**Background**

Sign makers, shopfitters and small panel workshops cut acrylic, PVC, composite panel and wood from full sheets. They need a CNC router that changes its own tools, so that one operator can leave a sheet to finish. They buy through machinery dealers, whose technicians install and service the machine with hand tools. The control cabinet, vacuum pump and dust extractor are supplied separately. We are a steel and sheet-metal fabricator and will build 150 machines a year.

**Goals**

- Cut anywhere on a 1300 × 2500 mm sheet, held by vacuum in four separately switched zones.
- Pass stock 150 mm high at every position; vertical stroke at least 200 mm.
- Rapid speed at least 30 m/min in the plane of the sheet and 15 m/min vertically.
- Lost motion on reversal in that plane no more than 0.2 mm.
- At least 8 kW at the cutter and 20,000 rpm; roughing with 20 mm cutters.
- At least six tools available without the operator, each up to 3 kg besides its holder.
- Carry 400 kg of stock spread over the table.

**Constraints**

- Everything that moves stays within 4.3 m long, 2.5 m wide and 2.5 m high.
- Mass up to 2,000 kg without the cabinet, for a dealer's forklift.
- Customers own ISO 30 holders (DIN 69871) with ER32 collets.
- Site supplies: 380 V three-phase, 14 kW for the machine without its pump; air at 6 bar; a 100 mm dust hose; a 60 mm vacuum hose drawing 0.8 bar below atmosphere.
- Dusty, unheated workshops with uneven floors.
- Works cost up to €22,000, without the separate units.
- Our own mills take work up to 700 × 300 mm; anything larger is milled outside and paid by the hour. Tooling for any one part may cost €5,000 at most.

## Design

**What the cutter asks of the machine**

A bought 9 kW, 24,000 rpm air-cooled spindle gives 7.2 N·m up to about 12,000 rpm. At the rim of a 20 mm cutter that is 7.2 / 0.01 = 720 N, in any direction across the sheet. The other loads are moving masses. I estimate 321 kg for the gantry, 70 kg for the carriage and 48 kg for the vertical slide with its spindle, all still to be weighed.

**Move the gantry, not the sheet**

A moving table needs twice the sheet length, 5 m, and the room is 4.3 m. So the table stands still and a gantry runs along it.

The bed could be cast in mineral. A slab of 3.52 × 1.46 × 0.2 m at 2,300 kg/m³ weighs about 2,360 kg, which is over the limit before anything stands on it. I weld the bed from S235 tube: side tubes 100 × 150 × 10, cross members 80 × 80 × 6, and six legs on levelling feet. A middle foot is the most heavily loaded. It takes about 5/8 of one side's 780 kg, plus about 270 kg of gantry with the head at that side: about 760 kg at rest. If a limit switch stops the head on its way to that side, its drive brakes at peak force: 121 kg at about 21 m/s² and about 1.25 m up add 2.1 kN, which makes about 970 kg for a moment. A foot rated at 800 kg would fall 170 kg short of that, so all six are of an M16 type rated at 1,250 kg.

**Driving 2.8 m of travel**

A 32 mm ball screw 3 m long whirls at about 600 rpm. Even with a 25 mm lead, 30 m/min needs 1,200 rpm. Rack and pinion has no such limit.

One rack on one side would be cheaper. But the cutter can be 1.4 m from that side, and the guide blocks are 320 mm apart, so any give between them grows more than fourfold at the tool. Both sides are therefore driven, and a home switch on each side squares the gantry.

The two long drives and the cross drive are identical, which helps the cost: a 1 kW servo, a 10:1 planetary gearbox and a 30-tooth module 2 pinion. Each gives 4.8 × 10 × 0.9 / 0.03 = 1,440 N continuously and 4,290 N at peak. At 2,000 rpm the speed is 37.7 m/min.

- **Along the bed:** 442 kg with a tool, plus about 170 kg for the two rotors' inertia, needs 1.8 kN at 3 m/s². With cutting that is 2.6 kN, against 2.9 kN. With the head at one side, that side's drive needs about 1.75 kN, which is above its continuous force but only while it accelerates.
- **Across:** 121 kg plus 85 kg needs 0.6 kN, or 1.3 kN with cutting, against 1.4 kN.

A limit switch trips 2 mm past the travel and the pads stand at 25 mm. Stopping the gantry in 20 mm takes 6.0 kN, against 8.6 kN at peak.

**Beam and head**

The beam is a 200 × 250 × 8 tube on columns 1,704 mm apart. It sags about 0.01 mm under the 118 kg head. Its 200 mm top is filled by a rail, the rack and the stops, all under bellows. The second rail lies on the front face, and an L-shaped carriage joins the two. With both rails in front, both would lie in the chips.

The vertical axis is short enough for a 25 × 10 ball screw. It gives 2.7 kN, against 0.5 kN of weight and 0.7 kN of cutting, at 20 m/min. The screw can run back, so its motor has a brake, which must hold 500 × 0.01 / 2π = 0.8 N·m. All main guides are size 25, with blocks rated at 26.5 kN; at rest the worst block sees less than 3 kN.

The main plates of the head are milled aluminium and fit our own mills. A round dowel and a diamond pin locate the spindle on its adapter, so small differences in hole pitch do no harm. Two set screws tram the adapter sideways.

**Eight tools behind the table**

A motor-driven carousel would ride on the gantry or need an axis of its own, and the cost aim rules it out. Eight acetal forks stand in a fixed row behind the table, and the gantry travels on to reach them. They open to the rear. To return a tool, the spindle comes down behind a fork and moves forward, so the dust duct stays behind the neighbours' pull studs. At 155 mm pitch a ninth fork would meet the tool-length setter.

An air cylinder lifts the dust shoe by 80 mm for the change, and a small profile rail takes the shoe's side loads.

**Holding the sheet**

Each zone has a grooved phenolic plate under an 18 mm MDF board, which lets air through. A ball valve at the front shuts each zone. At its lowest the cutter stands 7 mm deep in the board; the nylon screws lie 9 mm down. To resist 720 N at a friction of 0.2 takes 3.6 kN, or 0.045 m² at the full 0.8 bar. That has no reserve, and a piece that breaks loose can hurt someone. I double the area to 0.09 m²: parts under about 300 mm square must stay joined to their sheet by small bridges, and blanks of that size are clamped from the T-slot track along each side.

**Making it with small mills**

Bed, beam and side supports exceed 700 × 300 mm. Each is welded, stress-relieved and milled outside in one set-up. Rail and rack seats start 4 mm oversize for this, and tubes that are welded shut have a hole to let air out. The grooved phenolic plates and their boards, 1,324 × 639 mm, are too large as well and are also milled outside. Patterns for castings would break the tooling limit.

Brackets and covers are laser-cut and folded. Turned parts are few, and the pinion is hobbed and hardened. The dust shoe's ring and duct are sintered from PA12 powder, which needs no mould. Only the clamp track needs a die, and that is an extrusion die.

Guides, racks, gearboxes, servos, spindle, ball screw, valves, chains and lubricator are bought.

**Cables, air and oil**

Power, signals and compressed air enter through one connector on the bed. Three drag chains follow, with bend radii of 100, 100 and 133 mm. The 14 mm spindle cable lies toward the outside of the bend, at 105 mm or 7.5 diameters in the tighter two, so it must be a type rated for that. A board on the hood gathers the head's switches into one multicore. One lubricator feeds the twelve main guide blocks, the ball nut and the three racks.

**Assembly and service**

The order is bed, vacuum pipes and table, long rails and racks, side supports, beam, carriage, vertical axis, spindle, hood, chains and side housings. One dowel fixes the beam on the left. The M12 bolts stand in 16 mm holes, so on the right the rails decide the width. A jack screw sets each pinion's mesh. The machine skims its own boards level.

**Check against the brief**

The model that follows still lacks one change called for below, the guarding. It must be made before release.

- **Work area:** met, 1320 × 2560 mm over the table.
- **Stock height and stroke:** met, 169 mm under the carriage plate and 250 mm of stroke.
- **Speeds:** met, 37.7 and 20 m/min.
- **Lost motion:** to be tested. Gearbox play of 5 arcmin is 0.04 mm at the pinion and the mesh adds 0.08 mm, 0.12 mm in all.
- **Cutter power and speed:** met, 9 kW and 24,000 rpm. For roughing with 20 mm cutters each drive's 1,440 N covers the 720 N, but how far head and gantry give under it is still to be worked out.
- **Tools:** number met, eight. A 3 kg tool in its holder bends the fork at under 5 MPa, but the snap's grip is to be tested.
- **Table load:** met at rest and in a limit stop; each cross member takes about 500 N and sags 0.04 mm. When a limit switch stops the head sideways, a middle foot bears about 970 kg for a moment, and its rating of 1,250 kg is over a quarter more; whether it also bears the blow when a power cut lets the head run into its pad is still to be checked.
- **Vacuum in four zones:** met in layout; holding force through the board to be tested.
- **Room:** met over all travels, 3.89 m long, 2.19 m wide and 2.22 m to the end of the dust hose.
- **Mass:** about 1,600 kg by estimate, to be weighed.
- **Supply:** not shown yet; it rests on a limit in the control, which comes with the separate cabinet. Spindle and axes add up to 13 kW at their shafts, which at about 85% efficiency would draw 13 / 0.85 = 15.3 kW if all worked at once. The control therefore reads the load of the inverter and the servo drives, and slows the axes to keep the total within 14 kW. With the spindle at 9 kW and about 0.1 kW for the 24 V supply, the axes keep (14 − 0.1) × 0.85 − 9 = 2.8 kW of their 4 kW; the real draw is to be tested.
- **ISO 30 holders, air and hose sizes:** hoses met, with a 100 mm spigot and a 60 mm outlet. The spindle takes ISO 30, but its maker must confirm which pull stud it grips and that 6 bar releases it.
- **Dust, cold and uneven floors:** levelling feet with about 30 mm either way, bellows, rail guards and wipers are fitted; life in dust is to be tested. For unheated rooms the buyer must name the lowest temperature, and oil, seals and air line be chosen for it.
- **Tooling limit:** not costed; it bears on the extrusion die and the drilling jigs, to be priced against €5,000 for each part.
- **Cost:** not costed; bought units, our own work and outside milling must be added up against €22,000 before release. The repeated drive, the single main guide size, the fixed tool row and the welded frame serve it.

Some weak spots stay open. The spindle has no fore-and-aft tram, so that angle rests on the milled seats; it must be measured on the first machine, and shimmed at the adapter if it is out. Some screws of the lower carriage blocks lie partly under the vertical rails, so freeing the carriage means lifting those rails first. The dealers must be asked whether they can service it so; blocks set 3 mm further in would clear the rails. One thing I do not accept: guarding is missed, though the moving gantry can crush someone. A fence whose gate stays locked until gantry and spindle stand still, and keeps them from starting until it is shut and reset from outside, with the whole inside in view, must come with every machine. Still to be worked out are how far from the gantry it stands, how sheets pass its gate, how the gate's lock joins the stop circuit, and what it costs.

design.py (build123d, millimetres) builds the pieces and their assembly, and ends with product, the parts list, where each made piece names the folder of its shop programs. Its other words: bodies: what moves as one, the first standing still; joins: how the copies of a body hold; joints: a tree, each at 0 in the pose drawn; couples: gears, screws, belts and cables; cables: drawn only; order: each copy with the way it comes from, and how far; show: about six seconds of the product at work; slings: cloth or cord fast to two bodies; carries: the load of its use; yearly: how many are made in a year; spec: the ratings, loads, sizes and flows of such a product; drives: what moves each axis; tools: tool points with their payload. Part 1 of 6:

FILE: design.py
"""Moving-gantry CNC router, 1300 x 2500, with a tool-changing spindle and a four-zone vacuum table.

X runs across the bed, Y along it from the front, Z up from the floor. The control cabinet, the
vacuum pump and the dust extractor stand apart; the wiring ends at the bed's connector.
"""

import math
from collections import defaultdict, namedtuple
from contextlib import contextmanager
from functools import cache
from itertools import pairwise

from build123d import *


Section = namedtuple("Section", "w h wall r")
Chain = namedtuple("Chain", "width radius fixed moving tabs")
RIGHT, LEFT, BACK, FRONT, UP, DOWN = (1, 0, 0), (-1, 0, 0), (0, 1, 0), (0, -1, 0), (0, 0, 1), (0, 0, -1)
SIDES = (-1, 1)
ON_BASE = (Align.CENTER, Align.CENTER, Align.MIN)

# ---------------------------------------------------------------- standards
PITCH = {3: 0.5, 4: 0.7, 5: 0.8, 6: 1, 8: 1.25, 10: 1.5, 12: 1.75, 16: 2}  # ISO metric coarse
CLEARANCE = {3: 3.4, 4: 4.5, 5: 5.5, 6: 6.6, 8: 9, 10: 11, 12: 13.5}  # ISO 273 medium
COUNTERBORE = {3: 6, 4: 8, 6: 11, 8: 15}  # DIN 974
CAP_HEAD = {3: 5.5, 4: 7, 5: 8.5, 6: 10, 8: 13, 10: 16, 12: 18}  # ISO 4762
BUTTON_HEAD = {4: (7.6, 2.2), 5: (9.5, 2.75), 6: (10.5, 3.3)}  # ISO 7380
CHEESE_HEAD = (10, 3.9)  # ISO 1207, M6
KEY_SIZE = {3: 2.5, 4: 3, 5: 4, 6: 5, 8: 6, 10: 8, 12: 10}
DRILL_POINT = math.tan(math.radians(31))  # height of a 118 degree point over its radius
LEAD_IN = 0.5
SHEET_T, BRACKET_T = 2, 4
# Profile rail and block, size 25
RAIL_W, RAIL_H, RAIL_WAIST, RAIL_PITCH, RAIL_SINK = 23, 22, 16.6, 60, 9
GUIDE_H, GUIDE_GAP, BLOCK_W, BLOCK_L, BLOCK_STEEL, BLOCK_PITCH = 40, 5.5, 48, 84, 58, 35
BLOCK_THREAD, BLOCK_PORT_H = 8, 30  # its M6 threads are so deep; its M6 oil port is in one end cap
SEAT_W, SEAT_T, SEAT_SHOULDER = 40, 12, 2
WELD_STOCK = 4  # left on the seats of rails and racks, for what welding warps
VENT_D = 6  # in the underside of each tube that is welded shut
# Rack and pinion, module 2; straight teeth
MODULE, PINION_TEETH, RACK_TEETH, BACKLASH, PRESSURE_ANGLE = 2, 30, 264, 0.08, 20  # the backlash comes off the pinion alone
TOOTH_PITCH, PINION_R = math.pi * MODULE, MODULE * PINION_TEETH / 2
RACK_L, RACK_SIZE, RACK_HOLE_V, RACK_SCREWS, RACK_SCREW_PITCH = RACK_TEETH * TOOTH_PITCH, 24, 13, 14, 120
RACK_SEAT_L, RACK_SEAT_W, RACK_SEAT_T, RACK_SHOULDER = 1658, 20, 24, (4, 3)  # the shoulder takes the rack's back

X_TRAVEL = 1320
Y_RANGE, Z_RANGE, SHOE_STROKE = (-80, 2720), (-20, 230), 80
TRIP, OVERTRAVEL = 2, 25  # past each end of travel a switch trips; X and Y brake from full speed in 20, short of their pads

# ---------------------------------------------------------------- bed
BED_W, BED_TOP = 1460, 740
BED_L = 3520
SIDE_TUBE, LEG_TUBE, CROSS_TUBE = Section(100, 150, 10, 15), Section(100, 100, 6, 10), Section(80, 80, 6, 10)
ARM_TUBE = Section(40, 25, 3, 5)
SIDE_X, SIDE_Z, CAP_T = (BED_W - SIDE_TUBE.w) / 2, BED_TOP - SIDE_TUBE.h / 2, 5
SIDE_L, CROSS_L, CROSS_Z = BED_L - 2 * CAP_T, BED_W - 2 * SIDE_TUBE.w, BED_TOP - CROSS_TUBE.h / 2
LEG_X, LEG_Y, LEG_Z, LEG_CAP_T = 670, 160, 90, 10
LEG_YS = (LEG_Y, BED_L / 2, BED_L - LEG_Y)
LEG_L, SILL_L, STRETCHER_L = BED_TOP - SIDE_TUBE.h - LEG_CAP_T - LEG_Z, 2 * LEG_X - LEG_TUBE.w, LEG_YS[1] - LEG_Y - LEG_TUBE.h
SILL_Z = 175
SILL_TOP = SILL_Z + CROSS_TUBE.h / 2
FOOT_PLATE, FOOT_PLATE_X, FOOT_X = (150, 112, 20), 17, 72  # from the leg's middle
GUSSET_W, GUSSET_H, GUSSET_T, GUSSET_Y = 40, 85, 10, 41
FOOT_D, FOOT_H, FOOT_STUD = 80, 35, 100
Y_RAIL_L, Y_RAIL_START, Y_RAIL_Z = BED_L - 40, 30, 705
Y_RACK_START, PINION_Z = 60, 602
GUARD_L, GUARD_X, GUARD_IN, GUARD_OUT, GUARD_LIP, GUARD_PITCH = BED_L / 2 - 10, 708, 11, 64, 30, 330
GUARD_YS = [BED_L / 2 + s * GUARD_L / 2 for s in SIDES]
TRACK_W, TRACK_H, TRACK_L, TRACK_Y, TRACK_SCREWS, TRACK_PITCH = 30, 32, 2570, 1300, 13, 200
TRACK_MOUTH, TRACK_SLOT, TRACK_LIP, TRACK_FLOOR = 12, 19, 12, 12  # T-slot DIN 650, size 12
TRACK_GROOVE, TRACK_RELIEF = (11, 5.5), (6, 1.5)  # the groove for the screws' heads, and the notch underneath
PANEL_Y, PANEL_H, PANEL_HOLE = 142, BED_TOP - CROSS_TUBE.h - SILL_TOP, 36
BADGE_TOP, BADGE_BOTTOM, BADGE_H, BADGE_T, BADGE_Z, BADGE_PITCH = 345, 455, 82, 8, 702, 340
Y_STOP, STRIKER, Y_STOP_V, STOP_PAD = (40, 18, 46), (134, 18, 45), 67.5, (40, 18, 30)  # v is the height above the pinion

# ---------------------------------------------------------------- vacuum table
TABLE_W, TABLE_Y, ZONE_L, GRID_T, BOARD_T = 1324, 25, 640, 25, 18
PLATE_L, BOARD_SINK = ZONE_L - 1, 13  # a gap between the zones; the board's screws end 9 under its face
TABLE_END, TABLE_TOP = TABLE_Y + 4 * ZONE_L, BED_TOP + GRID_T + BOARD_T
ZONE_YS = [TABLE_Y + ZONE_L * (k + 0.5) for k in range(4)]
BEARER_YS = [TABLE_Y + CROSS_TUBE.w / 2, *(TABLE_Y + ZONE_L * k for k in (1, 2, 3)), TABLE_END - CROSS_TUBE.w / 2]
REAR_TUBE_Y, STRINGER_X = BED_L - BEARER_YS[0], 260
LONG_STRINGER_L = ZONE_L / 2 - CROSS_TUBE.w
SHORT_STRINGER_L = LONG_STRINGER_L - CROSS_TUBE.w / 2
GRID_PITCH, GRID_CELLS, GROOVE = (65, 70), (20, 8), 6
GASKET_H, GASKET_SINK = 8.5, 0.5  # free; board and groove squeeze it by 29 %
GRID_SCREW_XS, GRID_SCREW_INSET, BOARD_SCREW_PITCH = (-560, -190, 190, 560), 20, 305
VALVE_PITCH, VALVE_Y, VALVE_Z = 260, 180, 420
VALVE_XS = [VALVE_PITCH * (k - 1.5) for k in range(4)]
PORT_V, PORT_D = 140, 36
PORT_YS = [y + (PORT_V if k < 2 else -PORT_V) for k, y in enumerate(ZONE_YS)]
G_D, G_PITCH, G_DEPTH = 41.91, 2.309, 16  # pipe thread G1 1/4
VALVE_L, VALVE_BORE, VALVE_AF, VALVE_BALL, VALVE_STEM, VALVE_NECK, VALVE_SOCKET = 86, 32, 49, 44.8, 10, 42, 18
LEVER_L, LEVER_W, LEVER_T, LEVER_RISE, GRIP_START = 135, 19, 3, 15, 36
MANIFOLD_TUBE, MANIFOLD_L, MANIFOLD_Z, MANIFOLD_FOOT = Section(70, 70, 4, 5), 900, 310, 55
NIPPLE_L = VALVE_Z - VALVE_L / 2 + G_DEPTH - MANIFOLD_Z - MANIFOLD_TUBE.h / 2
OUTLET_D, OUTLET_WALL, OUTLET_L = 60, 5, 120  # takes the pump's 60 mm hose
PIPE_D, PIPE_WALL, PIPE_Z, SOCKET_OD, SOCKET_AT, SOCKET_L = 40, 2, 505, 50, 22, 26  # PVC-U DN32
FLANGE_D, FLANGE_T, FLANGE_PCD, GLUE_GAP = 84, 10, 66, 0.1
FLANGE_SEAL, SEAL_GROOVE, UNION = (44, 2.5), (44, 50.6, 1.9), (60, 24, 16)  # the O-ring is squeezed by 24 %
PIPE_LS = [y - VALVE_Y - 2 * SOCKET_AT for y in PORT_YS]
UPSTAND_L = BED_TOP - FLANGE_T - PIPE_Z - SOCKET_AT
WORK_SHEET, WORK_SHEET_Y = (1220, 480, 3), 325

# ---------------------------------------------------------------- tool magazine
FORKS, FORK_PITCH, FIRST_FORK_X, FORK_Y, FORK_GAUGE_Z = 8, 155, -640, 2760, 862  # at this pitch the raised shoe passes between the neighbours' pull studs
FORK_XS = [FIRST_FORK_X + FORK_PITCH * k for k in range(FORKS)]
FORK_W, FORK_T, FORK_TIP, FORK_FLARE, FORK_SLIT, FORK_SCREW_PITCH = 61, 8, 14, (3, 7), (26, 44), 32
FORK_BAR, FORK_BAR_X, FORK_BAR_Y = (1165, 40, 15), sum(FORK_XS) / FORKS, FORK_Y - 57
FORK_POST_T, FORK_POST_FOOT, FORK_POST_XS = 20, 56, [FORK_BAR_X + 3 * FORK_PITCH * k for k in (-1, 0, 1)]
SETTER_X, SETTER_Z, SETTER_SHELF, SETTER_D, SETTER_H = 585, 725, (80, FORK_Y - TABLE_END + 25, 10), 36, 60
STOP_X, STOP_BOX = -450, (68, 68, 53)
# Tool holder ISO 30 (DIN 69871, taper 7:24) with ER32 nut, from the gauge line
GAUGE_D, TAPER_L, STUD_TOP, HOLDER_D, HOLDER_NECK, HOLDER_L, CUTTER_D, CUTTER_TIP = 31.75, 47.8, 72, 50, 40, 55, 6, 76
HOLDER_FLANGE, VEE_Z, VEE_D, VEE_ROOT, VEE_ANGLE = (-19.1, -3.2), -11.1, 44.3, 3.75, 60  # the flange and its V groove
VEE_SLOPE = math.tan(math.radians(VEE_ANGLE / 2))
FORK_SEAT, FORK_MOUTH, FORK_LAND = VEE_D + 0.4, VEE_D - 1.2, 3.9  # the fork's rib is bevelled to the groove's angle
FORK_Z = FORK_GAUGE_Z + VEE_Z + (VEE_ROOT + (FORK_SEAT - VEE_D) * VEE_SLOPE - FORK_LAND - FORK_T) / 2

# ---------------------------------------------------------------- gantry
GANTRY_Y, SADDLE_X = 480, BED_W / 2 + SEAT_T + GUIDE_H
SADDLE_T, SADDLE_TOP, SADDLE_HEAD, Y_BLOCK_U = 18, 790, 157, 160
Y_SWITCH = (STRIKER[0] / 2 + STOP_PAD[2] + OVERTRAVEL - TRIP, Y_STOP_V)
Y_BLOCK_V, BAND_PLAY = Y_RAIL_Z - PINION_Z, 1  # the play lies under the blocks
SADDLE_BAND = (Y_BLOCK_V - BAND_PLAY / 2, BLOCK_W + BAND_PLAY, 2)  # the milled seat of its blocks: middle, width, depth
SADDLE_FOOT_U, SADDLE_FOOT_SCREW_U, SADDLE_NOSE_VS, SADDLE_NECK = 122, 100, (58, 110), (210, 143)
PINION_GUARD, PINION_GUARD_VS = (68, 45), (-68, 23)
SHELF_W, SHELF_T, SHELF_VENT_D, RIB, RIB_U = 112, 12, 14, (100, 85, 8), 124
COLUMN_TUBE, COLUMN_X, COLUMN_Y, COLUMN_LEAN = Section(200, 100, 8, 14), 852, 490, 20
PAD, PAD_Y, CROWN_T, CROWN_SCREW_X, BEAM_BOLT_PITCH, BEAM_DOWEL = (110, 284, 25), 445, 20, 47, (64, 256), (10, 40)
BEAM_BOLT_HOLE = 16  # M12 with 2 of play all round, for the width between the rails
BEAM_TUBE, BEAM_L, BEAM_FRONT, BEAM_BOTTOM = Section(200, 250, 8, 16), 2010, 342, 955
BEAM_Y, BEAM_Z, BEAM_TOP = BEAM_FRONT + BEAM_TUBE.w / 2, BEAM_BOTTOM + BEAM_TUBE.h / 2, BEAM_BOTTOM + BEAM_TUBE.h
CROWN_Z = BEAM_BOTTOM - PAD[2] - CROWN_T / 2
COLUMN_H = CROWN_Z - CROWN_T / 2 - SADDLE_TOP
X_RAIL_L, X_RAIL_Z, X_TOP_RAIL_Y, X_PINION_Y = 1980, 983, 385, 477
X_STOP, X_STOP_Y, FLAG = (40, 20, 80), 505, (40, 12, 46)  # a flag at each end is the switch's target
END_PLATE_T, DIAPHRAGM_T, DIAPHRAGM_HOLE, END_SCREW_PITCH = 10, 12, 90, (140, 190)
DIAPHRAGM_PLAY, SEAM_NOTCH, INNER_DIAPHRAGM_X, PLUG_WELD_D, PLUG_WELD_PITCH = 1, 12, 284, 12, (110, 140)
BELLOWS_W, BELLOWS_H, BELLOWS_TOP, PLEATS, PLEAT, FRAME_T, FRAME_BAND, FRAME_SCREW_U = 284, 177, 1315, 63, 18, 4, 20, 111
STIFFENER_T, STIFFENER_EVERY, STIFFENER_FOOT = 1, 3, (18, 44)
# Faceted drive housing: outer corners as (y, z), and the x of its side at the knee and at the top
HOUSING = [(300, 945), (220, 740), (220, 650), (350, 530), (610, 530), (740, 650), (740, 740), (592, 945)]
HOUSING_X, HOUSING_TOP_X, HOUSING_SLOTS, HOUSING_SCREW_Z = 1082, 912, (850, 885), 685
HOUSING_RETURN = [(320, 750), (320, 793), (368, 793), (338, 892)]  # edge of the flange toward the table; it passes under the beam's bolts
(_, HOUSING_TOP), (HOUSING_FRONT, HOUSING_KNEE), _, (_, HOUSING_BOTTOM), _, (HOUSING_REAR, _) = HOUSING[:6]
SLOPE = math.atan2(HOUSING[0][0] - HOUSING_FRONT, HOUSING_TOP - HOUSING_KNEE)

# ---------------------------------------------------------------- rack drive, the same on X and twice on Y
MOTOR_PLATE, MOTOR_SLOTS, SLOT_PLAY, DRIVE_WINDOW = (196, 132, 12), (170, 80), 6, 62
JACK_BLOCK, JACK_V, JACK_PITCH = (50, 20, 15), 86, 32
REDUCER_D, REDUCER_L, REDUCER_BELL, REDUCER_PILOT, REDUCER_PCD, REDUCER_RATIO = 115, 120, 45, 80, 100, 10  # planetary gearbox, frame 120
OUTPUT_D, OUTPUT_L, OUTPUT_COLLAR, KEY = 25, 55, 5, (8, 7, 40)  # key DIN 6885 A
KEY_SEAT, KEYWAY_TO = 4, 15.8
PINION_L, PINION_FACE, PINION_HUB, END_WASHER = 55, 28, 45, (32, 4)
SERVO, SERVO_PILOT, SERVO_PCD, SERVO_SHAFT, SERVO_SHAFT_L, SERVO_FLANGE_T = 130, 110, 145, 22, 55, 12  # servo flange 130
SERVO_L, BRAKE_L, SERVO_CAP_L, SERVO_PLUG = 137, 45, 29, 40
MOTOR_LEAD, ENCODER_LEAD, CORD_GRIP = 9, 6.5, 8
SERVO_RATED, SERVO_PEAK, SERVO_RPM = 4.8, 14.3, 2000
SWITCH_D, SWITCH_L, SWITCH_GAP = 8, 45, 1.2  # inductive switch M8 x 1; its thread sets the gap

# ---------------------------------------------------------------- head; v is the height above the lower X rail
HEAD_X, TOOL_Y, GAUGE_Z = -592, 86, 872
X_RANGE = (-X_TRAVEL / 2 - HEAD_X, X_TRAVEL / 2 - HEAD_X)
CARRIAGE_Y, CARRIAGE_W, CARRIAGE_T, CARRIAGE_VS, X_BLOCK_U = BEAM_FRONT - SEAT_T - GUIDE_H, 240, 25, (-31, 647), 78
TOP_PLATE_Z, TOP_PLATE_T, TOP_PLATE_L = BEAM_TOP + SEAT_T + GUIDE_H, 20, 292
TOP_PLATE_V = TOP_PLATE_Z + TOP_PLATE_T / 2 - X_RAIL_Z
TOP_PLATE_US, TOP_PLATE_EDGE, X_SWITCH = (-104, -30, 30, 104), (42, 185, 258), (-109, 231)
APRON_W, APRON_SCREW_PITCH = 258, 110
CHEEK_T, CHEEK_FRONT, CHEEK_HEEL, CHEEK_BOTTOM, CHEEK_VS = 10, -102, 35, 212, (235, 340, 450)
Z_RAIL_L, Z_RAIL_V, Z_RAIL_U, Z_RAIL_SINK, Z_BLOCK_VS = 520, 239, 75, 2, (62, 217)
FLUTES, FLUTE, FLUTE_PITCH, FLUTE_VS = 11, (5, 2), 10, (310, 500)
SLIDE_W, SLIDE_T, SLIDE_VS = 220, 20, (2, 262)
RISER = (50, Z_RANGE[1] - Z_RANGE[0] + 2 * TRIP, 32)  # the limit switch sees it over the whole travel, and loses it past either end
RISER_V = SLIDE_VS[1] - RISER[1] / 2
Z_SWITCH = (-80, (480, RISER_V + sum(Z_RANGE) / 2))  # home on the left, both limits on the right
ADAPTER_W, ADAPTER_T, ADAPTER_VS, ADAPTER_SCREW_U, ADAPTER_SCREW_VS = 234, 20, (2, 232), 92, (23, 120, 217)
ADAPTER_JACK = (-105, 78)  # a screw in this thread lifts the adapter off its pivot
SPINDLE_SCREW_U, SPINDLE_SCREW_VS, SPINDLE_DOWEL_VS, ADAPTER_DOWEL = 45, (47, 127, 207), (87, 167), (8, 24)
DIAMOND_SHANK, DIAMOND_HEAD, DIAMOND_LAND, DIAMOND_FLANK = (6, 12), (7.94, 10), 1.6, 30  # the spindle's upper pin: diameters and lengths, a land's width, the flanks' angle
PIVOT_V, TRAM_U, TRAM_V, TRAM_HOLE, TRAM_SCREW_Z = 127, 75, 217, 10, 7
Z_RAIL_Y = CARRIAGE_Y - CARRIAGE_T + Z_RAIL_SINK
SLIDE_Y = Z_RAIL_Y - GUIDE_H - RISER[2]
ADAPTER_Y = SLIDE_Y - SLIDE_T
# Ball screw 25 x 10 with its bearings
SCREW_D, SCREW_LEAD, SCREW_L, SCREW_HEIGHT, SCREW_SHOULDER_V = 25, 10, 435, 35, 523
JOURNAL_D, JOURNAL_L, JOURNAL_THREAD, DRIVE_END, FOOT_JOURNAL_L = 20, 53, 15, (17, 25), 16
NUT_D, NUT_L, NUT_FLANGE, NUT_FLAT, NUT_PCD, NUT_ANGLES = 40, 85, (62, 12), 48, 51, (0, 45, 135, 180, 225, 315)
NUT_HOUSING, NUT_HOUSING_V, NUT_SCREW_PITCH, NUT_PORT_ANGLE = (96, 62, 55), 227, (80, 29), -22.5
FIXED_BEARING, FLOATING_BEARING = (20, 29, 47, 14), (20, 27, 42, 12)  # 7204 and 6004: bore, inner ring, outside, width
BEARING_BLOCK, BEARING_SCREW_U, BEARING_LIP = (90, 63), 35, 32
HEAD_BLOCK_V, HEAD_BLOCK_H, HEAD_BLOCK_SCREW_ZS, FOOT_BLOCK_V, FOOT_BLOCK_H, FOOT_BORE_L = 507, 46, (12, 34), 66, 30, 24
CAP_D, CAP_FLANGE, CAP_SPIGOT, CAP_GAP, CAP_BORE, CAP_PCD = 68, 6, 2.8, 0.8, 36, 58
SPACER, LOCK_NUT, COUPLING, Z_BUFFER = (28, 10), (32, 12), (55, 66), (38, 27, 30)
SCREW_COVER, SCREW_COVER_PLAY, SCREW_COVER_SCREW_U, SCREW_COVER_FLUTES = (60, 3), 2, 20, (5, 1)  # flutes: how many, how deep
Z_MOTOR_PLATE, Z_MOTOR_PLATE_US = (210, 134, 20), (-94, -76, 76, 94)
SCREW_Y = CARRIAGE_Y - CARRIAGE_T - SCREW_HEIGHT
HOOD_FRONT, HOOD_REAR, HOOD_BEVEL, HOOD_Z, HOOD_SCREW_VS = 162, 330, 22, 1490, (530, 620)
HOOD_TOP, HOOD_APRON = 1850, 150
HOOD_U = CARRIAGE_W / 2 + CHEEK_T + SHEET_T
HOOD_SLOT, GUIDE_SCREWS = (34, 135), [(65, 200), (105, 200)]
COVER_YS, COVER_ZS, COVER_POST = (190, 324), (1500, 1843), 25
COVER_SCREWS = [(210, 1530), (292, 1530), (292, 1652), (210, 1829), (292, 1829)]
SEAL_W, SEAL_T, SEAL_GAP = 6, 3, 2  # foam tape, squeezed by a third
IO_BOARD, IO_BOARD_AT, IO_BOARD_PITCH, IO_BOARD_POST = (70, 210, 1.6), (238, 1715), (60, 200), 8
IO_BOARD_PROPS = (18, (38, -31))  # two more posts, beside the sockets
IO_ROWS = {"multicore": 68, "valves": 24, "HOME_X": 4, "SHOE_UP": -10, "AIR_OK": -24, "HOME_Z": -38, "LIMIT_Z": -52, "spindle": -76}  # the sockets along its rear edge
SWITCH_LEAD, IO_LEAD_U = 4, 12  # how far the cables lie from the hood
IO_LEADS = {**dict.fromkeys(IO_ROWS, SWITCH_LEAD), "multicore": 10, "valves": 6, "spindle": 12}
ENTRY_W, ENTRY_SCREW_ZS = 14, (1530, 1753, 1822)
PRESSURE_SWITCH, REGULATOR_PORT_U = (20, 35), 11
VALVE_BLOCK, VALVE_BLOCK_AT, REGULATOR, REGULATOR_AT = (100, 70, 45), (-55, 430), (44, 130, 44), (60, 420)
# Spindle, from its gauge line
SPINDLE_W, SPINDLE_CORNER, NOSE_D, SHAFT_D = 142, 22, 112, 60
NOSE_Z, COLLAR_Z, BODY_Z, SEAM_Z, FAN_Z, CAP_Z, SPINDLE_TOP = 12, 108, 123, 366, 415, 495, 507
TERMINAL_BOX, TERMINAL_BOX_Z, TERMINAL_PLUG_U, TERMINAL_PLUG_H = (78, 35, 166), 224, 20, 28
SPINDLE_RPM, SPINDLE_TORQUE = 24000, 7.2
# Dust shoe and its lift, from the gauge line
SHOE_D, SHOE_WALL, SHOE_ZS, LIP_Z, LIP_BORE = 162, 3, (53, 103), 25, 140
DUCT_V, DUCT_W, DUCT_TOP, DUCT_START, DUCT_TONGUE, DUCT_NECK, DUCT_BEVEL = 40, 60, 101, 85, 12, 90, (281, 28)
SPIGOT_U, SPIGOT_D, SPIGOT_ZS, HOSE_BORE = 272, 116, (128, 170, 214, 244), 100
HOSE_PATH = [(SPIGOT_U, DUCT_V, 246), (272, 28, 300), (278, -24, 372), (212, -62, 480), (180, -66, 615), (169, -66, 810)]
HOSE_TOP, HOSE_DS, HOSE_RIB_PITCH, HOSE_GUIDE_D = 1120, (104, 110), 12, 140  # top
HOSE_BUSH_BORE, HOSE_BUSH_L, HOSE_BUSH_FLARE, HOSE_BUSH_FLANGE, HOSE_BUSH_PCD, SPIGOT_BEAD = 118, 48, 9, (174, 5), 158, (0.6, 4)
LIFT_STRIP, LIFT_STRIP_ZS, LIFT_EAR_ZS = (85, 34), (118, 495), (165, 330)
LIFT_SCREW_VS, POST_SCREW_VS = (72, 167), (147, 192)
CYLINDER_U, CYLINDER_Z, REED_Z = 180, 196, 300
DOWEL_PRESS = 0.02  # the seats of dowels are reamed so much under size
LIFT_BLOCK, LIFT_BLOCK_U, LIFT_BLOCK_Z, LIFT_SCREW_US = (60, 30, 52), 167, 113, (153, 166)
HOLDER_PLATE, HOLDER_NOTCH, HOLDER_SCREW_PITCH = (77, 50, 12), (18, 20), 35
HOLDER_STOCK, HOLDER_BORE = 1, 23  # milled off its seating end; the cylinder's nose has play in the bore
# Miniature profile rail 15 with a long carriage
MINI_RAIL, MINI_WAIST, MINI_PITCH, MINI_RAIL_SCREWS, MINI_SINK = (252, 15, 10), 12.6, 40, 7, 4.5
MINI_H, MINI_GAP, MINI_W, MINI_L, MINI_STEEL, MINI_SCREW_PITCH, MINI_THREAD, MINI_Z = 16, 4, 32, 58.8, 43.4, 25, 4, 236
CYLINDER_BORE, CYLINDER_D, CYLINDER_L, CYLINDER_NOSE, CYLINDER_PORTS, PORT_THREAD = 20, 27, 140, 22, (8, 132), 9.73  # ISO 6432, ports G1/8
CYLINDER_NOSE_PITCH, CYLINDER_NUT = 1.5, (27, 8)  # the nut on its nose: across flats, height
POST_Y, POST_ZS, POST_W, POST_WAIST, POST_FOOT, POST_HEAD = 100, (223, 690), 26, 50, 100, 90
NOZZLE_VALVE, NOZZLE_VALVE_AT = (31, 24, 50), (51, 218)
NOZZLE_PATH, NOZZLE_TIP = [(0, 0, -8), (0, 0, -90), (3, -2, -165), (24, -14, -232)], 36

# ---------------------------------------------------------------- cable carriers
CHAIN_H, CHAIN_WALL, LINK, CHAIN_TAB, CHAIN_GRIP = 36, 1.5, 50, (24, 3), 12
Y_CHAIN, X_CHAIN = Chain(120, 100, 1080, 1400, "outer"), Chain(88, 100, 818, 660, "outer")
Z_CHAIN = Chain(84, 133, 130, 365, "inner")
Y_TRAY_X, Y_TRAY_Y, Y_TRAY_L, Y_TRAY_W, TRAY_H, Y_ARM_L, Y_ARM_YS = -860, 1000, 1320, 130, 42, 290, (1300, 2320, 3240)  # two lengths of tray
Y_TRAY_Z = SILL_TOP + ARM_TUBE.h
X_TRAY_YS, X_TRAY_Z, X_TRAY_L, X_ARM_XS = (590, HOUSING_REAR - SHEET_T + BRACKET_T), 998, 1870, (-740, 0, 740)
X_ARM_L = X_TRAY_YS[1] - BEAM_FRONT - BEAM_TUBE.w
Y_LOOP = (Y_TRAY_X, 2260, Y_TRAY_Z + SHEET_T + CHAIN_H / 2 + Y_CHAIN.radius)
X_LOOP = (168, 638, X_TRAY_Z + SHEET_T + CHAIN_H / 2 + X_CHAIN.radius)
Z_LOOP = (HEAD_X - 60, (POST_Y + HOOD_REAR) / 2, 1870)
RISER_DUCT, RISER_DUCT_X, RISER_DUCT_ZS, RISER_SCREW_Z = Section(100, 50, 2, 4), -872, (530, X_TRAY_Z + TRAY_H), X_TRAY_Z + 26
STAY, STIRRUP_H, X_CHAIN_ARM_W, TRAY_DROP = (64, 26, BRACKET_T), 110, 50, (832, 712, 44)
INLET_PLATE, INLET_Z, INLET_D, CONNECTOR = (140, 85, 3), 45, 50, (116, 70, 72)
CONDUIT_D, CONDUIT_PATH = 54, [(0, -30, 0), (-6, -105, -52), (-48, -180, -112), (-118, -238, -124), (-205, -280, -78)]
GROMMET, VALVE_GRIP, DUCT_PLUG = (50, 36, 2), (9, 15, 14), (14, 4)  # the plug's height, and how far it stands out
MAST_T, MAST_FOOT, MAST_CLAMP, MAST_CLAMP_AT, MAST_SCREW_PITCH = 8, 12, (152, 30, 30), (-6, 1575), 136
BED_LEAD, CLIP, CLIP_WAY_V = 5, (10, 26, 7), 13  # a clip holds two leads, whose middle lies so far from its screw
SIDE_CLIP_YS, SIDE_CLIP_Z = [1200 + 370 * k for k in range(7)], 617  # on the left side tube's inner face, out of the gantry's way
BEARER_CLIP_XS = (-510, -170, 170, 510)  # under the last bearer

# ---------------------------------------------------------------- oil and earth
OILER, OILER_TANK, OILER_BACK, OILER_X, OILER_BOTTOM = (150, 100, 76), (138, 88, 185), (120, 10), 520, 960  # the tank ends above the beam's underside
OIL_BLOCK, OIL_PORT_PITCH, OIL_PORT_H, OIL_END_PORT = (16, 18), 14, 28, 10
HEAD_PORTS, HEAD_OIL_AT, SADDLE_PORTS, SADDLE_OIL_AT, SLIDE_PORTS = 7, (-52, 272), 4, (-55, 112), 5
OIL_ELBOW_MOUTH, OIL_ELBOW_D, OIL_ELBOW_WAY = (18.5, 0, 12), 10.5, 13  # push-in elbow M6 for 4 mm tube, and the saddle's hole for it
OIL_HOLE, UPPER_OIL_BEND, LOWER_OIL_AT = 6.6, 14, (14, 20)  # the top plate's holes for the lines to the X blocks
SLIDE_OIL_KNEE = 60  # here the lines to the Z blocks turn back, to pass inside the tip of the Z home switch
RACK_OILER_U, RACK_OILER_STEM, RACK_OILER_HEAD, FELT_D, FELT_SQUEEZE = 110, 20, 17, 8.6, 0.3  # M10 x 1; its stem ends flush with the plate, and its felt wipes the tips of the teeth
FELT_SOCKET, FELT_L = (7, 12), 26
RACK_OILER_V = PINION_R - MODULE - FELT_D / 2 + FELT_SQUEEZE
LUG, LUG_BARREL, LUG_L = (12, 1), (7, 10), 20
BED_EARTH, SADDLE_EARTH, HEAD_EARTH = (20, 1300), (-148, 30), (20, 270)

# ---------------------------------------------------------------- holes
Bore = namedtuple("Bore", "kind d at way depth through sink head pitch", defaults=(True, 0, 0, 0))


def cleared(m, points, way, depth, sink=0):
    """Clearance holes for screws of size m; with sink, counterbored that deep."""
    return [Bore("drill", CLEARANCE[m], p, way, depth, True, sink, COUNTERBORE[m] if sink else 0) for p in points]


def tapped(m, points, way, depth, blind=False, pitch=None):
    """Tapped holes; a blind one is drilled three pitches deeper than its thread."""
    return [Bore("tap", m, p, way, depth, not blind, pitch=pitch or PITCH[m]) for p in points]


def drilled(d, points, way, depth, blind=False):
    return [Bore("drill", d, p, way, depth, not blind) for p in points]


def reamed(d, points, way, depth, blind=False):
    return [Bore("ream", d, p, way, depth, not blind) for p in points]


def vent(section, y=0):
    """Lets air and steam out of a level tube while it is welded and stress-relieved."""
    return drilled(VENT_D, [(0, y, -section.h / 2)], UP, section.wall)


def row(count, pitch, middle=0):
    return [middle + pitch * (k - (count - 1) / 2) for k in range(count)]


def grid(xs, ys, zs):
    xs, ys, zs = (v if isinstance(v, (list, tuple)) else [v] for v in (xs, ys, zs))
    return [(x, y, z) for x in xs for y in ys for z in zs]


def circle_of(pcd, z, angles=(45, 135, 225, 315), at=(0, 0)):
    return [(at[0] + pcd / 2 * math.cos(math.radians(a)), at[1] + pcd / 2 * math.sin(math.radians(a)), z) for a in angles]


def both(value, middle=0):
    return [middle - value, middle + value]


def under_blocks(us, vs, z):
    """The four screws of each guide block."""
    return [p for u in us for v in vs for p in grid(row(2, BLOCK_PITCH, u), row(2, BLOCK_PITCH, v), z)]


def rail_holes(length):
    return row(int((length - 2 * RAIL_SINK) // RAIL_PITCH) + 1, RAIL_PITCH)


def seat(origin, z=UP, x=None):
    """A place whose z axis points along z."""
    return Location(Plane(origin, x or (BACK if abs(z[0]) > 0.99 else RIGHT), z))


def slope_y(z, inside=0):
    """Where the housing's front slope stands at height z, that far under its skin."""
    return HOUSING_FRONT + (z - HOUSING_KNEE) * math.tan(SLOPE) + inside / math.cos(SLOPE)


# ---------------------------------------------------------------- features that many pieces share
def drill(holes):
    """Cuts a table of holes in the part that is being built."""
    alike = defaultdict(list)
    for hole in holes:
        alike[hole._replace(at=None, way=None)].append(seat(hole.at, hole.way))
    for hole, places in alike.items():
        with Locations(*places):
            add(hole_form(hole), mode=Mode.SUBTRACT)


def core_of(hole):
    """Diameter and depth of the drill that goes first."""
    if hole.kind == "tap":
        return round(hole.d - hole.pitch + 0.01, 1), hole.depth + 3 * hole.pitch
    if hole.kind == "ream":
        return round(hole.d - 0.3, 1), hole.depth + 0.5
    return hole.d, hole.depth


@cache
def hole_form(hole):
    r, (core, reach) = hole.d / 2, core_of(hole)
    mouth = [(hole.head / 2, -1), (hole.head / 2, hole.sink), (r, hole.sink)] if hole.sink else [(r, -1)]
    if hole.kind == "ream":
        mouth = [(r + LEAD_IN, -1), (r + LEAD_IN, 0), (r, LEAD_IN)]
    end = [(r, hole.depth + 1), (0, hole.depth + 1)]
    if not hole.through:
        end = list(dict.fromkeys([(r, hole.depth), (core / 2, hole.depth), (core / 2, reach), (0, reach + core / 2 * DRILL_POINT)]))
    with BuildPart() as form:
        revolve(outline([(0, -1), *mouth, *end], Plane.XZ), Axis.Z)
    return form.part


def outline(points, plane=Plane.XY, radius=0):
    """A closed polygon as a sketch, its corners rounded."""
    area = sum(a[0] * b[1] - a[1] * b[0] for a, b in zip(points, [*points[1:], points[0]]))
    with BuildSketch(plane) as sketch:
        Polygon(*(points if area > 0 else points[::-1]), align=None)
        if radius:
            fillet(sketch.vertices(), radius)
    return sketch.sketch


def mirrored(half):
    """The points of an outline that is symmetric about its upright axis."""
    return [*half, *[(-u, v) for u, v in half[::-1] if u]]


def hollow(section, plane):
    """The section of a rectangular tube."""
    with BuildSketch(plane) as sketch:
        RectangleRounded(section.w, section.h, section.r)
        RectangleRounded(section.w - 2 * section.wall, section.h - 2 * section.wall, section.r - section.wall, mode=Mode.SUBTRACT)
    return sketch.sketch


def block(xs, ys, zs, mode=Mode.ADD):
    """A box between two values on each axis."""
    with Locations((sum(xs) / 2, sum(ys) / 2, sum(zs) / 2)):
        Box(abs(xs[1] - xs[0]), abs(ys[1] - ys[0]), abs(zs[1] - zs[0]), mode=mode)


def boss(d, length, at=(0, 0, 0), way=UP, mode=Mode.ADD):
    """A cylinder that rises from a point."""
    with Locations(seat(at, way)):
        Cylinder(d / 2, length, align=ON_BASE, mode=mode)


def bore_seat(d, depth, at, way=DOWN):
    """A bored seat with its lead-in."""
    boss(d, depth, at, way, Mode.SUBTRACT)
    with Locations(seat(at, way)):
        Cone(d / 2 + LEAD_IN, d / 2, LEAD_IN, align=ON_BASE, mode=Mode.SUBTRACT)


def hexagon(across, z, height):
    with BuildSketch(Plane.XY.offset(z)) as sketch:
        RegularPolygon(across / 2, 6, major_radius=False)
    extrude(sketch.sketch, height)


def fold(corners, t, spans, plane):
    """Sheet folded along the plane's normal, with an inner radius of t. The metal lies to the left of the line
    through corners. spans: (from, to) for all legs, or for each leg a pair of these, at its start and its end."""
    points = [Vector(*p) for p in corners]
    ways = [(b - a).normalized() for a, b in zip(points, points[1:])]
    lefts = [Vector(-w.Y, w.X) for w in ways]
    turns = [math.atan2(a.cross(b).Z, a.dot(b)) for a, b in zip(ways, ways[1:])]
    radii = [2 * t if turn > 0 else t for turn in turns]
    backs = [0, *(r * math.tan(abs(turn) / 2) for r, turn in zip(radii, turns)), 0]
    spans = [(spans, spans)] * len(ways) if isinstance(spans[0], (int, float)) else spans
    for k, (way, left, (near, far)) in enumerate(zip(ways, lefts, spans)):
        start, length = points[k] + way * backs[k], (points[k + 1] - points[k]).length - backs[k] - backs[k + 1]
        face = Plane(plane.location * Plane(start, way, left).location)
        extrude(outline([(0, -near[0]), (length, -far[0]), (length, -far[1]), (0, -near[1])], face), t, face.z_dir)
        if k < len(turns):
            low, high = max(far[0], spans[k + 1][0][0]), min(far[1], spans[k + 1][0][1])
            end, side = start + way * length, math.copysign(1, turns[k])
            edge = Plane(plane.location * Plane(end, left, way * -1).location)
            axis = Axis(plane.from_local_coords(end + left * side * radii[k]), plane.z_dir * side)
            revolve(outline([(0, -low), (t, -low), (t, -high), (0, -high)], edge), axis, math.degrees(abs(turns[k])))


def tube_piece(section, length, plane, holes=()):
    with BuildPart() as tube:
        extrude(hollow(section, plane), length / 2, both=True)
        drill(holes)
    return tube.part


def plate_piece(size, holes=(), radius=0, at=(0, 0)):
    """A rectangular plate that stands on z = 0."""
    with BuildPart() as plate:
        with BuildSketch(), Locations(at):
            RectangleRounded(*size[:2], radius) if radius else Rectangle(*size[:2])
        extrude(amount=size[2])
        drill(holes)
    return plate.part


def ring_piece(outside, bore, length):
    with BuildPart() as ring:
        with BuildSketch():
            Circle(outside / 2)
            Circle(bore / 2, mode=Mode.SUBTRACT)
        extrude(amount=length)
    return ring.part


def turned_piece(profile, holes=()):
    """A solid of revolution through (diameter, z) points."""
    with BuildPart() as piece:
        revolve(outline([(d / 2, z) for d, z in profile], Plane.XZ), Axis.Z)
        drill(holes)
    return piece.part


def ribbed(path, diameters, pitch, bore, cuff=0):
    """A tube along a path whose outside runs through the given diameters at every pitch, after a plain cuff."""
    count = round((path.length - cuff) / pitch) * len(diameters)
    stations = [(0, diameters[0])] * bool(cuff) + [(cuff + (path.length - cuff) * k / count, diameters[k % len(diameters)]) for k in range(count + 1)]
    across, outer, inner = Vector(1, 0.3, 0.1), [], []
    for k, (s, d) in enumerate(stations):
        way = path % (s / path.length)
        across = (across - way * across.dot(way)).normalized()
        plane = Plane(path @ (s / path.length), across, way)
        outer.append(Wire.make_circle(d / 2, plane))
        if d == diameters[0]:
            inner.append(Wire.make_circle(bore / 2, plane))
    skins = [face for rings in (outer, inner) for face in Shell.make_loft(rings, ruled=True).faces()]
    return Solid(Shell([*skins, Face(outer[0], [inner[0]]), Face(outer[-1], [inner[-1]])])).fix()

# ================================================================ bed
SIDE_VENT, CROSS_VENT = vent(SIDE_TUBE, SIDE_L / 4), vent(CROSS_TUBE)


def side_tube_holes(side):
    guard = [y + v - BED_L / 2 for y in GUARD_YS for v in row(6, GUARD_PITCH)]
    points = grid(side * (GUARD_X - SIDE_X), guard, SIDE_TUBE.h / 2) + grid(0, row(TRACK_SCREWS, TRACK_PITCH, TRACK_Y - BED_L / 2), SIDE_TUBE.h / 2)
    stud = tapped(6, [(BED_EARTH[0], BED_EARTH[1] - BED_L / 2, -SIDE_TUBE.h / 2)], UP, SIDE_TUBE.wall)
    clips = tapped(4, grid(SIDE_TUBE.w / 2, [y - BED_L / 2 for y in SIDE_CLIP_YS], SIDE_CLIP_Z - SIDE_Z), LEFT, SIDE_TUBE.wall)
    return tapped(6, points, DOWN, SIDE_TUBE.wall) + (stud + clips) * (side < 0)


def make_right_side_tube():
    return tube_piece(SIDE_TUBE, SIDE_L, Plane.XZ, SIDE_VENT + side_tube_holes(1))


def make_left_side_tube():
    return tube_piece(SIDE_TUBE, SIDE_L, Plane.XZ, SIDE_VENT + side_tube_holes(-1))


def make_tube_cap():
    return plate_piece((SIDE_TUBE.w - 2, SIDE_TUBE.h - 2, CAP_T), radius=SIDE_TUBE.r - 1)


GRID_THREADS = tapped(6, grid(GRID_SCREW_XS, both(GRID_SCREW_INSET), CROSS_TUBE.h / 2), DOWN, CROSS_TUBE.wall)
BEARER_HOLES = GRID_THREADS + tapped(4, grid(BEARER_CLIP_XS, 0, -CROSS_TUBE.h / 2), UP, CROSS_TUBE.wall)
FRONT_BEARER_HOLES = GRID_THREADS + tapped(6, grid(row(2, BADGE_PITCH), -CROSS_TUBE.w / 2, BADGE_Z - CROSS_Z), BACK, CROSS_TUBE.wall)
STOP_HOLES = cleared(4, grid(both(STOP_BOX[0] / 2 + 8), 0, 4), DOWN, 4)
REAR_TUBE_HOLES = tapped(4, [(STOP_X + h.at[0], CROSS_TUBE.w / 2, 0) for h in STOP_HOLES], FRONT, CROSS_TUBE.wall)
MANIFOLD_FOOT_HOLES = cleared(6, grid([22, 44], 0, BRACKET_T), DOWN, BRACKET_T)
FRONT_SILL_HOLES = tapped(6, [(s * (MANIFOLD_L / 2 + h.at[0]), VALVE_Y - LEG_Y, CROSS_TUBE.h / 2) for s in SIDES for h in MANIFOLD_FOOT_HOLES], DOWN, CROSS_TUBE.wall)


def make_front_bearer():
    return tube_piece(CROSS_TUBE, CROSS_L, Plane.YZ, CROSS_VENT + FRONT_BEARER_HOLES)


def make_bearer():
    return tube_piece(CROSS_TUBE, CROSS_L, Plane.YZ, CROSS_VENT + BEARER_HOLES)


def make_cross_tube():
    return tube_piece(CROSS_TUBE, CROSS_L, Plane.YZ, CROSS_VENT)


def make_rear_tube():
    return tube_piece(CROSS_TUBE, CROSS_L, Plane.YZ, REAR_TUBE_HOLES)


def make_long_stringer():
    return tube_piece(CROSS_TUBE, LONG_STRINGER_L, Plane.XZ, CROSS_VENT)


def make_short_stringer():
    return tube_piece(CROSS_TUBE, SHORT_STRINGER_L, Plane.XZ, CROSS_VENT)


def make_leg():
    return tube_piece(LEG_TUBE, LEG_L, Plane.XY)


def make_leg_cap():
    """Shuts the leg, and takes all four of its walls to the flat of the side tube."""
    return plate_piece((LEG_TUBE.w - 2, LEG_TUBE.h - 2, LEG_CAP_T), radius=LEG_TUBE.r - 1)


def make_front_sill():
    return tube_piece(CROSS_TUBE, SILL_L, Plane.YZ, FRONT_SILL_HOLES)


def make_sill():
    return tube_piece(CROSS_TUBE, SILL_L, Plane.YZ, CROSS_VENT)


def make_stretcher():
    return tube_piece(CROSS_TUBE, STRETCHER_L, Plane.XZ, CROSS_VENT)


FOOT_PLATE_HOLES = tapped(16, [(FOOT_X, 0, FOOT_PLATE[2])], DOWN, FOOT_PLATE[2]) + drilled(10, [(0, 0, FOOT_PLATE[2])], DOWN, FOOT_PLATE[2])


def make_foot_plate():
    """Under a leg; the plain hole vents the leg."""
    return plate_piece(FOOT_PLATE, FOOT_PLATE_HOLES, 6, (FOOT_PLATE_X, 0))


def make_foot_gusset():
    with BuildPart() as gusset:
        extrude(outline([(0, 0), (GUSSET_W, 0), (GUSSET_W, 4), (4, GUSSET_H), (0, GUSSET_H)]), GUSSET_T / 2, both=True)
    return gusset.part


def make_levelling_foot():
    with BuildPart() as foot:
        add(turned_piece([(0, 0), (FOOT_D, 0), (FOOT_D, 6), (34, 20), (22, 22), (22, FOOT_H - 9), (16, FOOT_H), (16, FOOT_H + FOOT_STUD - 1), (14, FOOT_H + FOOT_STUD), (0, FOOT_H + FOOT_STUD)]))
        hexagon(24, FOOT_H - 9, 9)
    return foot.part


def rail_seat_holes(length):
    return tapped(6, grid(rail_holes(length), 0, SEAT_T), DOWN, SEAT_T)


def rail_seat(length):
    """A flat bar, milled after welding, with a shoulder for the rail."""
    edge, high = -RAIL_W / 2, SEAT_T + SEAT_SHOULDER
    with BuildPart() as bar:
        extrude(outline([(-SEAT_W / 2, 0), (SEAT_W / 2, 0), (SEAT_W / 2, SEAT_T), (edge, SEAT_T), (edge, high), (-SEAT_W / 2, high)], Plane.YZ), length / 2, both=True)
        drill(rail_seat_holes(length))
    return bar.part


def make_y_rail_seat():
    # Two butted bars make one side; they are milled in one pass when the bed is welded
    return rail_seat(Y_RAIL_L / 2)


def make_x_rail_seat():
    return rail_seat(X_RAIL_L)


RACK_BACK = RACK_SIZE - MODULE - RACK_HOLE_V
RACK_SEAT_YS = (RACK_BACK + RACK_SHOULDER[0] - RACK_SEAT_W, RACK_BACK + RACK_SHOULDER[0])
RACK_SEAT_HOLES = tapped(6, grid(row(RACK_SCREWS, RACK_SCREW_PITCH), 0, RACK_SEAT_T), DOWN, 15, blind=True)


def make_rack_seat():
    """Its shoulder is milled with the rail's, and sets the pitch line; its other edge stays back from the pinion's tips."""
    with BuildPart() as bar:
        block(both(RACK_SEAT_L / 2), RACK_SEAT_YS, (0, RACK_SEAT_T))
        block(both(RACK_SEAT_L / 2), (RACK_BACK, RACK_SEAT_YS[1]), (0, RACK_SEAT_T + RACK_SHOULDER[1]))
        drill(RACK_SEAT_HOLES)
    return bar.part


def make_y_stop():
    """It is also the target of the home or limit switch."""
    return plate_piece(Y_STOP)


def make_x_stop():
    return plate_piece(X_STOP)


def make_stop_pad():
    return plate_piece(STOP_PAD)


def make_home_flag():
    """One switch reads both flags, so their tops are milled with the rails' seats."""
    return plate_piece(FLAG)


GUARD_HOLES = cleared(6, grid(0, row(6, GUARD_PITCH), SHEET_T), DOWN, SHEET_T)


def make_rail_guard():
    """Roofs the Y rail against chips."""
    with BuildPart() as guard:
        fold([(-GUARD_IN, 0), (GUARD_OUT, 0), (GUARD_OUT, GUARD_LIP)], SHEET_T, both(GUARD_L / 2 - 0.5), Plane.XZ)
        fillet(guard.edges().filter_by(Axis.X).group_by(Axis.Z)[-1], 8)
        drill(GUARD_HOLES)
    return guard.part


TRACK_HOLES = cleared(6, grid(0, row(TRACK_SCREWS, TRACK_PITCH), TRACK_GROOVE[1]), DOWN, TRACK_GROOVE[1])
TRACK_OUTLINE = mirrored([(TRACK_RELIEF[0] / 2, TRACK_RELIEF[1]), (TRACK_RELIEF[0] / 2, 0), (TRACK_W / 2, 0), (TRACK_W / 2, TRACK_H), (TRACK_MOUTH / 2, TRACK_H),
                          (TRACK_MOUTH / 2, TRACK_H - TRACK_LIP), (TRACK_SLOT / 2, TRACK_H - TRACK_LIP), (TRACK_SLOT / 2, TRACK_FLOOR),
                          (TRACK_GROOVE[0] / 2, TRACK_FLOOR), (TRACK_GROOVE[0] / 2, TRACK_GROOVE[1])])


def make_clamp_track():
    """T-slot strip along each edge of the table, for M10 nuts DIN 508; they slide over the heads of its screws."""
    with BuildPart() as track:
        extrude(outline(TRACK_OUTLINE, Plane.XZ), TRACK_L / 2, both=True)
        drill(TRACK_HOLES)
    return track.part

def make_valve_panel():
    return plate_piece((SILL_L, PANEL_H, SHEET_T), drilled(PANEL_HOLE, grid(VALVE_XS, VALVE_Z - SILL_TOP, SHEET_T), DOWN, SHEET_T), at=(0, PANEL_H / 2))


BADGE_HOLES = cleared(6, grid(row(2, BADGE_PITCH), 0, BADGE_T), DOWN, BADGE_T)


def make_badge():
    with BuildPart() as badge:
        extrude(outline(mirrored([(BADGE_BOTTOM / 2, -BADGE_H / 2), (BADGE_TOP / 2, BADGE_H / 2)]), radius=2), BADGE_T)
        drill(BADGE_HOLES)
    return badge.part


# ================================================================ vacuum table
GRID_SCREW_VS = both(ZONE_L / 2 - GRID_SCREW_INSET)
GRID_HOLES = [h._replace(head=13) for h in cleared(6, grid(GRID_SCREW_XS, GRID_SCREW_VS, GRID_T), DOWN, GRID_T, sink=8.5)]  # with room for a washer
BOARD_HOLES = cleared(6, grid(row(5, BOARD_SCREW_PITCH), GRID_SCREW_VS, BOARD_T), DOWN, BOARD_T, sink=BOARD_SINK)
GRID_FIELD = [pitch * cells for pitch, cells in zip(GRID_PITCH, GRID_CELLS)]


def grid_plate_holes(port_x):
    return (GRID_HOLES + tapped(6, grid(row(5, BOARD_SCREW_PITCH), GRID_SCREW_VS, GRID_T), DOWN, 15, blind=True)
            + tapped(5, circle_of(FLANGE_PCD, 0, at=(port_x, PORT_V)), UP, 12, blind=True))


def grid_plate(port_x):
    """One vacuum zone: grooves between rectangular islands, and a sump round the port."""
    islands = [(x, y) for x in row(GRID_CELLS[0], GRID_PITCH[0]) for y in row(GRID_CELLS[1], GRID_PITCH[1]) if abs(x - port_x) > GRID_PITCH[0] or abs(y - PORT_V) > GRID_PITCH[1]]
    with BuildPart() as plate:
        Box(TABLE_W, PLATE_L, GRID_T, align=ON_BASE)
        with BuildSketch(Plane.XY.offset(GRID_T)):
            RectangleRounded(GRID_FIELD[0] + GROOVE, GRID_FIELD[1] + GROOVE, GROOVE / 2)
            with Locations(*islands):
                Rectangle(GRID_PITCH[0] - GROOVE, GRID_PITCH[1] - GROOVE, mode=Mode.SUBTRACT)
        extrude(amount=-GROOVE, mode=Mode.SUBTRACT)
        boss(PORT_D, GRID_T, (port_x, PORT_V, 0), mode=Mode.SUBTRACT)
        drill(grid_plate_holes(port_x))
    return plate.part


def make_end_grid_plate():
    return grid_plate(VALVE_XS[0])


def make_middle_grid_plate():
    return grid_plate(VALVE_XS[1])


def make_zone_gasket():
    """Foam cord in the outermost groove."""
    with BuildPart() as cord:
        with BuildSketch():
            RectangleRounded(GRID_FIELD[0] + GROOVE, GRID_FIELD[1] + GROOVE, GROOVE / 2)
            Rectangle(GRID_FIELD[0] - GROOVE, GRID_FIELD[1] - GROOVE, mode=Mode.SUBTRACT)
        extrude(amount=GASKET_H)
    return cord.part


def make_spoil_board():
    """Skimmed on both faces, so that the vacuum draws through it; its edges are sealed."""
    return plate_piece((TABLE_W, PLATE_L, BOARD_T), BOARD_HOLES)


def make_work_sheet():
    return plate_piece(WORK_SHEET)


MANIFOLD_HOLES = (drilled(VALVE_BORE, grid(VALVE_XS, 0, MANIFOLD_TUBE.h / 2), DOWN, MANIFOLD_TUBE.wall)
                  + drilled(OUTLET_D - 2 * OUTLET_WALL, [(0, MANIFOLD_TUBE.w / 2, 0)], FRONT, MANIFOLD_TUBE.wall))


def make_manifold():
    return tube_piece(MANIFOLD_TUBE, MANIFOLD_L, Plane.YZ, MANIFOLD_HOLES)


def make_manifold_foot():
    """Shuts the manifold's end and stands on the sill."""
    with BuildPart() as foot:
        fold([(0, MANIFOLD_Z + MANIFOLD_TUBE.h / 2 - SILL_TOP), (0, 0), (MANIFOLD_FOOT, 0)], BRACKET_T, both(MANIFOLD_TUBE.w / 2), Plane.XZ)
        drill(MANIFOLD_FOOT_HOLES)
    return foot.part


def make_manifold_outlet():
    return ring_piece(OUTLET_D, OUTLET_D - 2 * OUTLET_WALL, OUTLET_L)


def make_weld_nipple():
    return ring_piece(G_D, VALVE_BORE, NIPPLE_L)


def make_valve_body():
    with BuildPart() as body:
        boss(VALVE_BALL + 5, VALVE_L - 2 * VALVE_SOCKET, (VALVE_SOCKET - VALVE_L / 2, 0, 0), RIGHT)
        for side in SIDES:
            with BuildSketch(Plane.YZ.offset(side * VALVE_L / 2)):
                RegularPolygon(VALVE_AF / 2, 6, major_radius=False)
            extrude(amount=-side * (VALVE_SOCKET + 1))
            boss(G_D, VALVE_SOCKET, (side * VALVE_L / 2, 0, 0), (-side, 0, 0), Mode.SUBTRACT)
        boss(VALVE_STEM + 7, VALVE_NECK - 0.3)
        boss(VALVE_BORE, VALVE_L, (-VALVE_L / 2, 0, 0), RIGHT, Mode.SUBTRACT)
        Sphere(VALVE_BALL / 2 + 0.1, mode=Mode.SUBTRACT)
        boss(VALVE_STEM + 0.2, VALVE_NECK, mode=Mode.SUBTRACT)
    return body.part


def stem_flats(z):
    """The stem's two flats, which drive the lever."""
    with BuildSketch(Plane.XY.offset(z)) as sketch:
        Circle(VALVE_STEM / 2)
        Rectangle(VALVE_STEM, 0.7 * VALVE_STEM, mode=Mode.INTERSECT)
    return sketch.sketch


def make_valve_ball():
    with BuildPart() as ball:
        Sphere(VALVE_BALL / 2)
        boss(VALVE_STEM, VALVE_NECK)
        extrude(stem_flats(VALVE_NECK), LEVER_T)
        boss(6, LEVER_T + 8, (0, 0, VALVE_NECK))
        boss(VALVE_BORE, VALVE_L, (-VALVE_L / 2, 0, 0), RIGHT, Mode.SUBTRACT)
    return ball.part


def make_valve_lever():
    with BuildPart() as lever:
        fold([(-LEVER_W * 0.6, VALVE_NECK), (15, VALVE_NECK), (15 + LEVER_RISE, VALVE_NECK + LEVER_RISE), (LEVER_L - 3, VALVE_NECK + LEVER_RISE)], LEVER_T, both(LEVER_W / 2), Plane.XZ)
        extrude(stem_flats(VALVE_NECK), LEVER_T, mode=Mode.SUBTRACT)
    return lever.part


def make_valve_grip():
    level = VALVE_NECK + LEVER_RISE
    with BuildPart() as grip:
        with BuildSketch(Plane.XY.offset(level - 1.5)), Locations(((GRIP_START + LEVER_L) / 2, 0)):
            RectangleRounded(LEVER_L - GRIP_START, LEVER_W + 4, 5)
        extrude(amount=LEVER_T + 3)
        block((GRIP_START, LEVER_L - 3), both(LEVER_W / 2), (level, level + LEVER_T), Mode.SUBTRACT)
    return grip.part


THREADED_LEG = PIPE_Z - VALVE_Z - VALVE_L / 2 + G_DEPTH


def pipe_elbow(threaded):
    """Sockets toward +y and -z, or toward -z a male thread under a union nut, which frees the valve."""
    with BuildPart() as elbow:
        Sphere(SOCKET_OD / 2 + 0.5)
        for way in (BACK,) if threaded else (BACK, DOWN):
            boss(SOCKET_OD, SOCKET_AT + SOCKET_L, way=way)
        if threaded:
            boss(G_D, THREADED_LEG, way=DOWN)
            boss(UNION[0], UNION[2], (0, 0, -UNION[1]), DOWN)
        Sphere(PORT_D / 2 + 0.5, mode=Mode.SUBTRACT)
        for way in (BACK, DOWN):
            boss(VALVE_BORE, THREADED_LEG, way=way, mode=Mode.SUBTRACT)
        for way in (BACK,) if threaded else (BACK, DOWN):
            bore_seat(PIPE_D + GLUE_GAP, SOCKET_L, Vector(way) * (SOCKET_AT + SOCKET_L), tuple(-Vector(way)))
    return elbow.part


def make_valve_elbow():
    return pipe_elbow(True)


def make_pipe_elbow():
    return pipe_elbow(False)


def zone_pipe(length):
    return ring_piece(PIPE_D, PIPE_D - 2 * PIPE_WALL, length)


def make_first_zone_pipe():
    return zone_pipe(PIPE_LS[0])


def make_second_zone_pipe():
    return zone_pipe(PIPE_LS[1])


def make_third_zone_pipe():
    return zone_pipe(PIPE_LS[2])


def make_fourth_zone_pipe():
    return zone_pipe(PIPE_LS[3])


def make_upstand_pipe():
    return zone_pipe(UPSTAND_L)


ZONE_FLANGE_HOLES = cleared(5, circle_of(FLANGE_PCD, FLANGE_T), DOWN, FLANGE_T)
FLANGE_TOP = FLANGE_T + SOCKET_L
ZONE_FLANGE_OUTSIDE = [(SOCKET_OD, FLANGE_TOP), (SOCKET_OD, FLANGE_T), (FLANGE_D, FLANGE_T), (FLANGE_D, 0)]
ZONE_FLANGE_INSIDE = [(PIPE_D + GLUE_GAP + 2, FLANGE_TOP), (PIPE_D + GLUE_GAP, FLANGE_TOP - 1), (PIPE_D + GLUE_GAP, FLANGE_T), (PORT_D, FLANGE_T), (PORT_D, 0)]
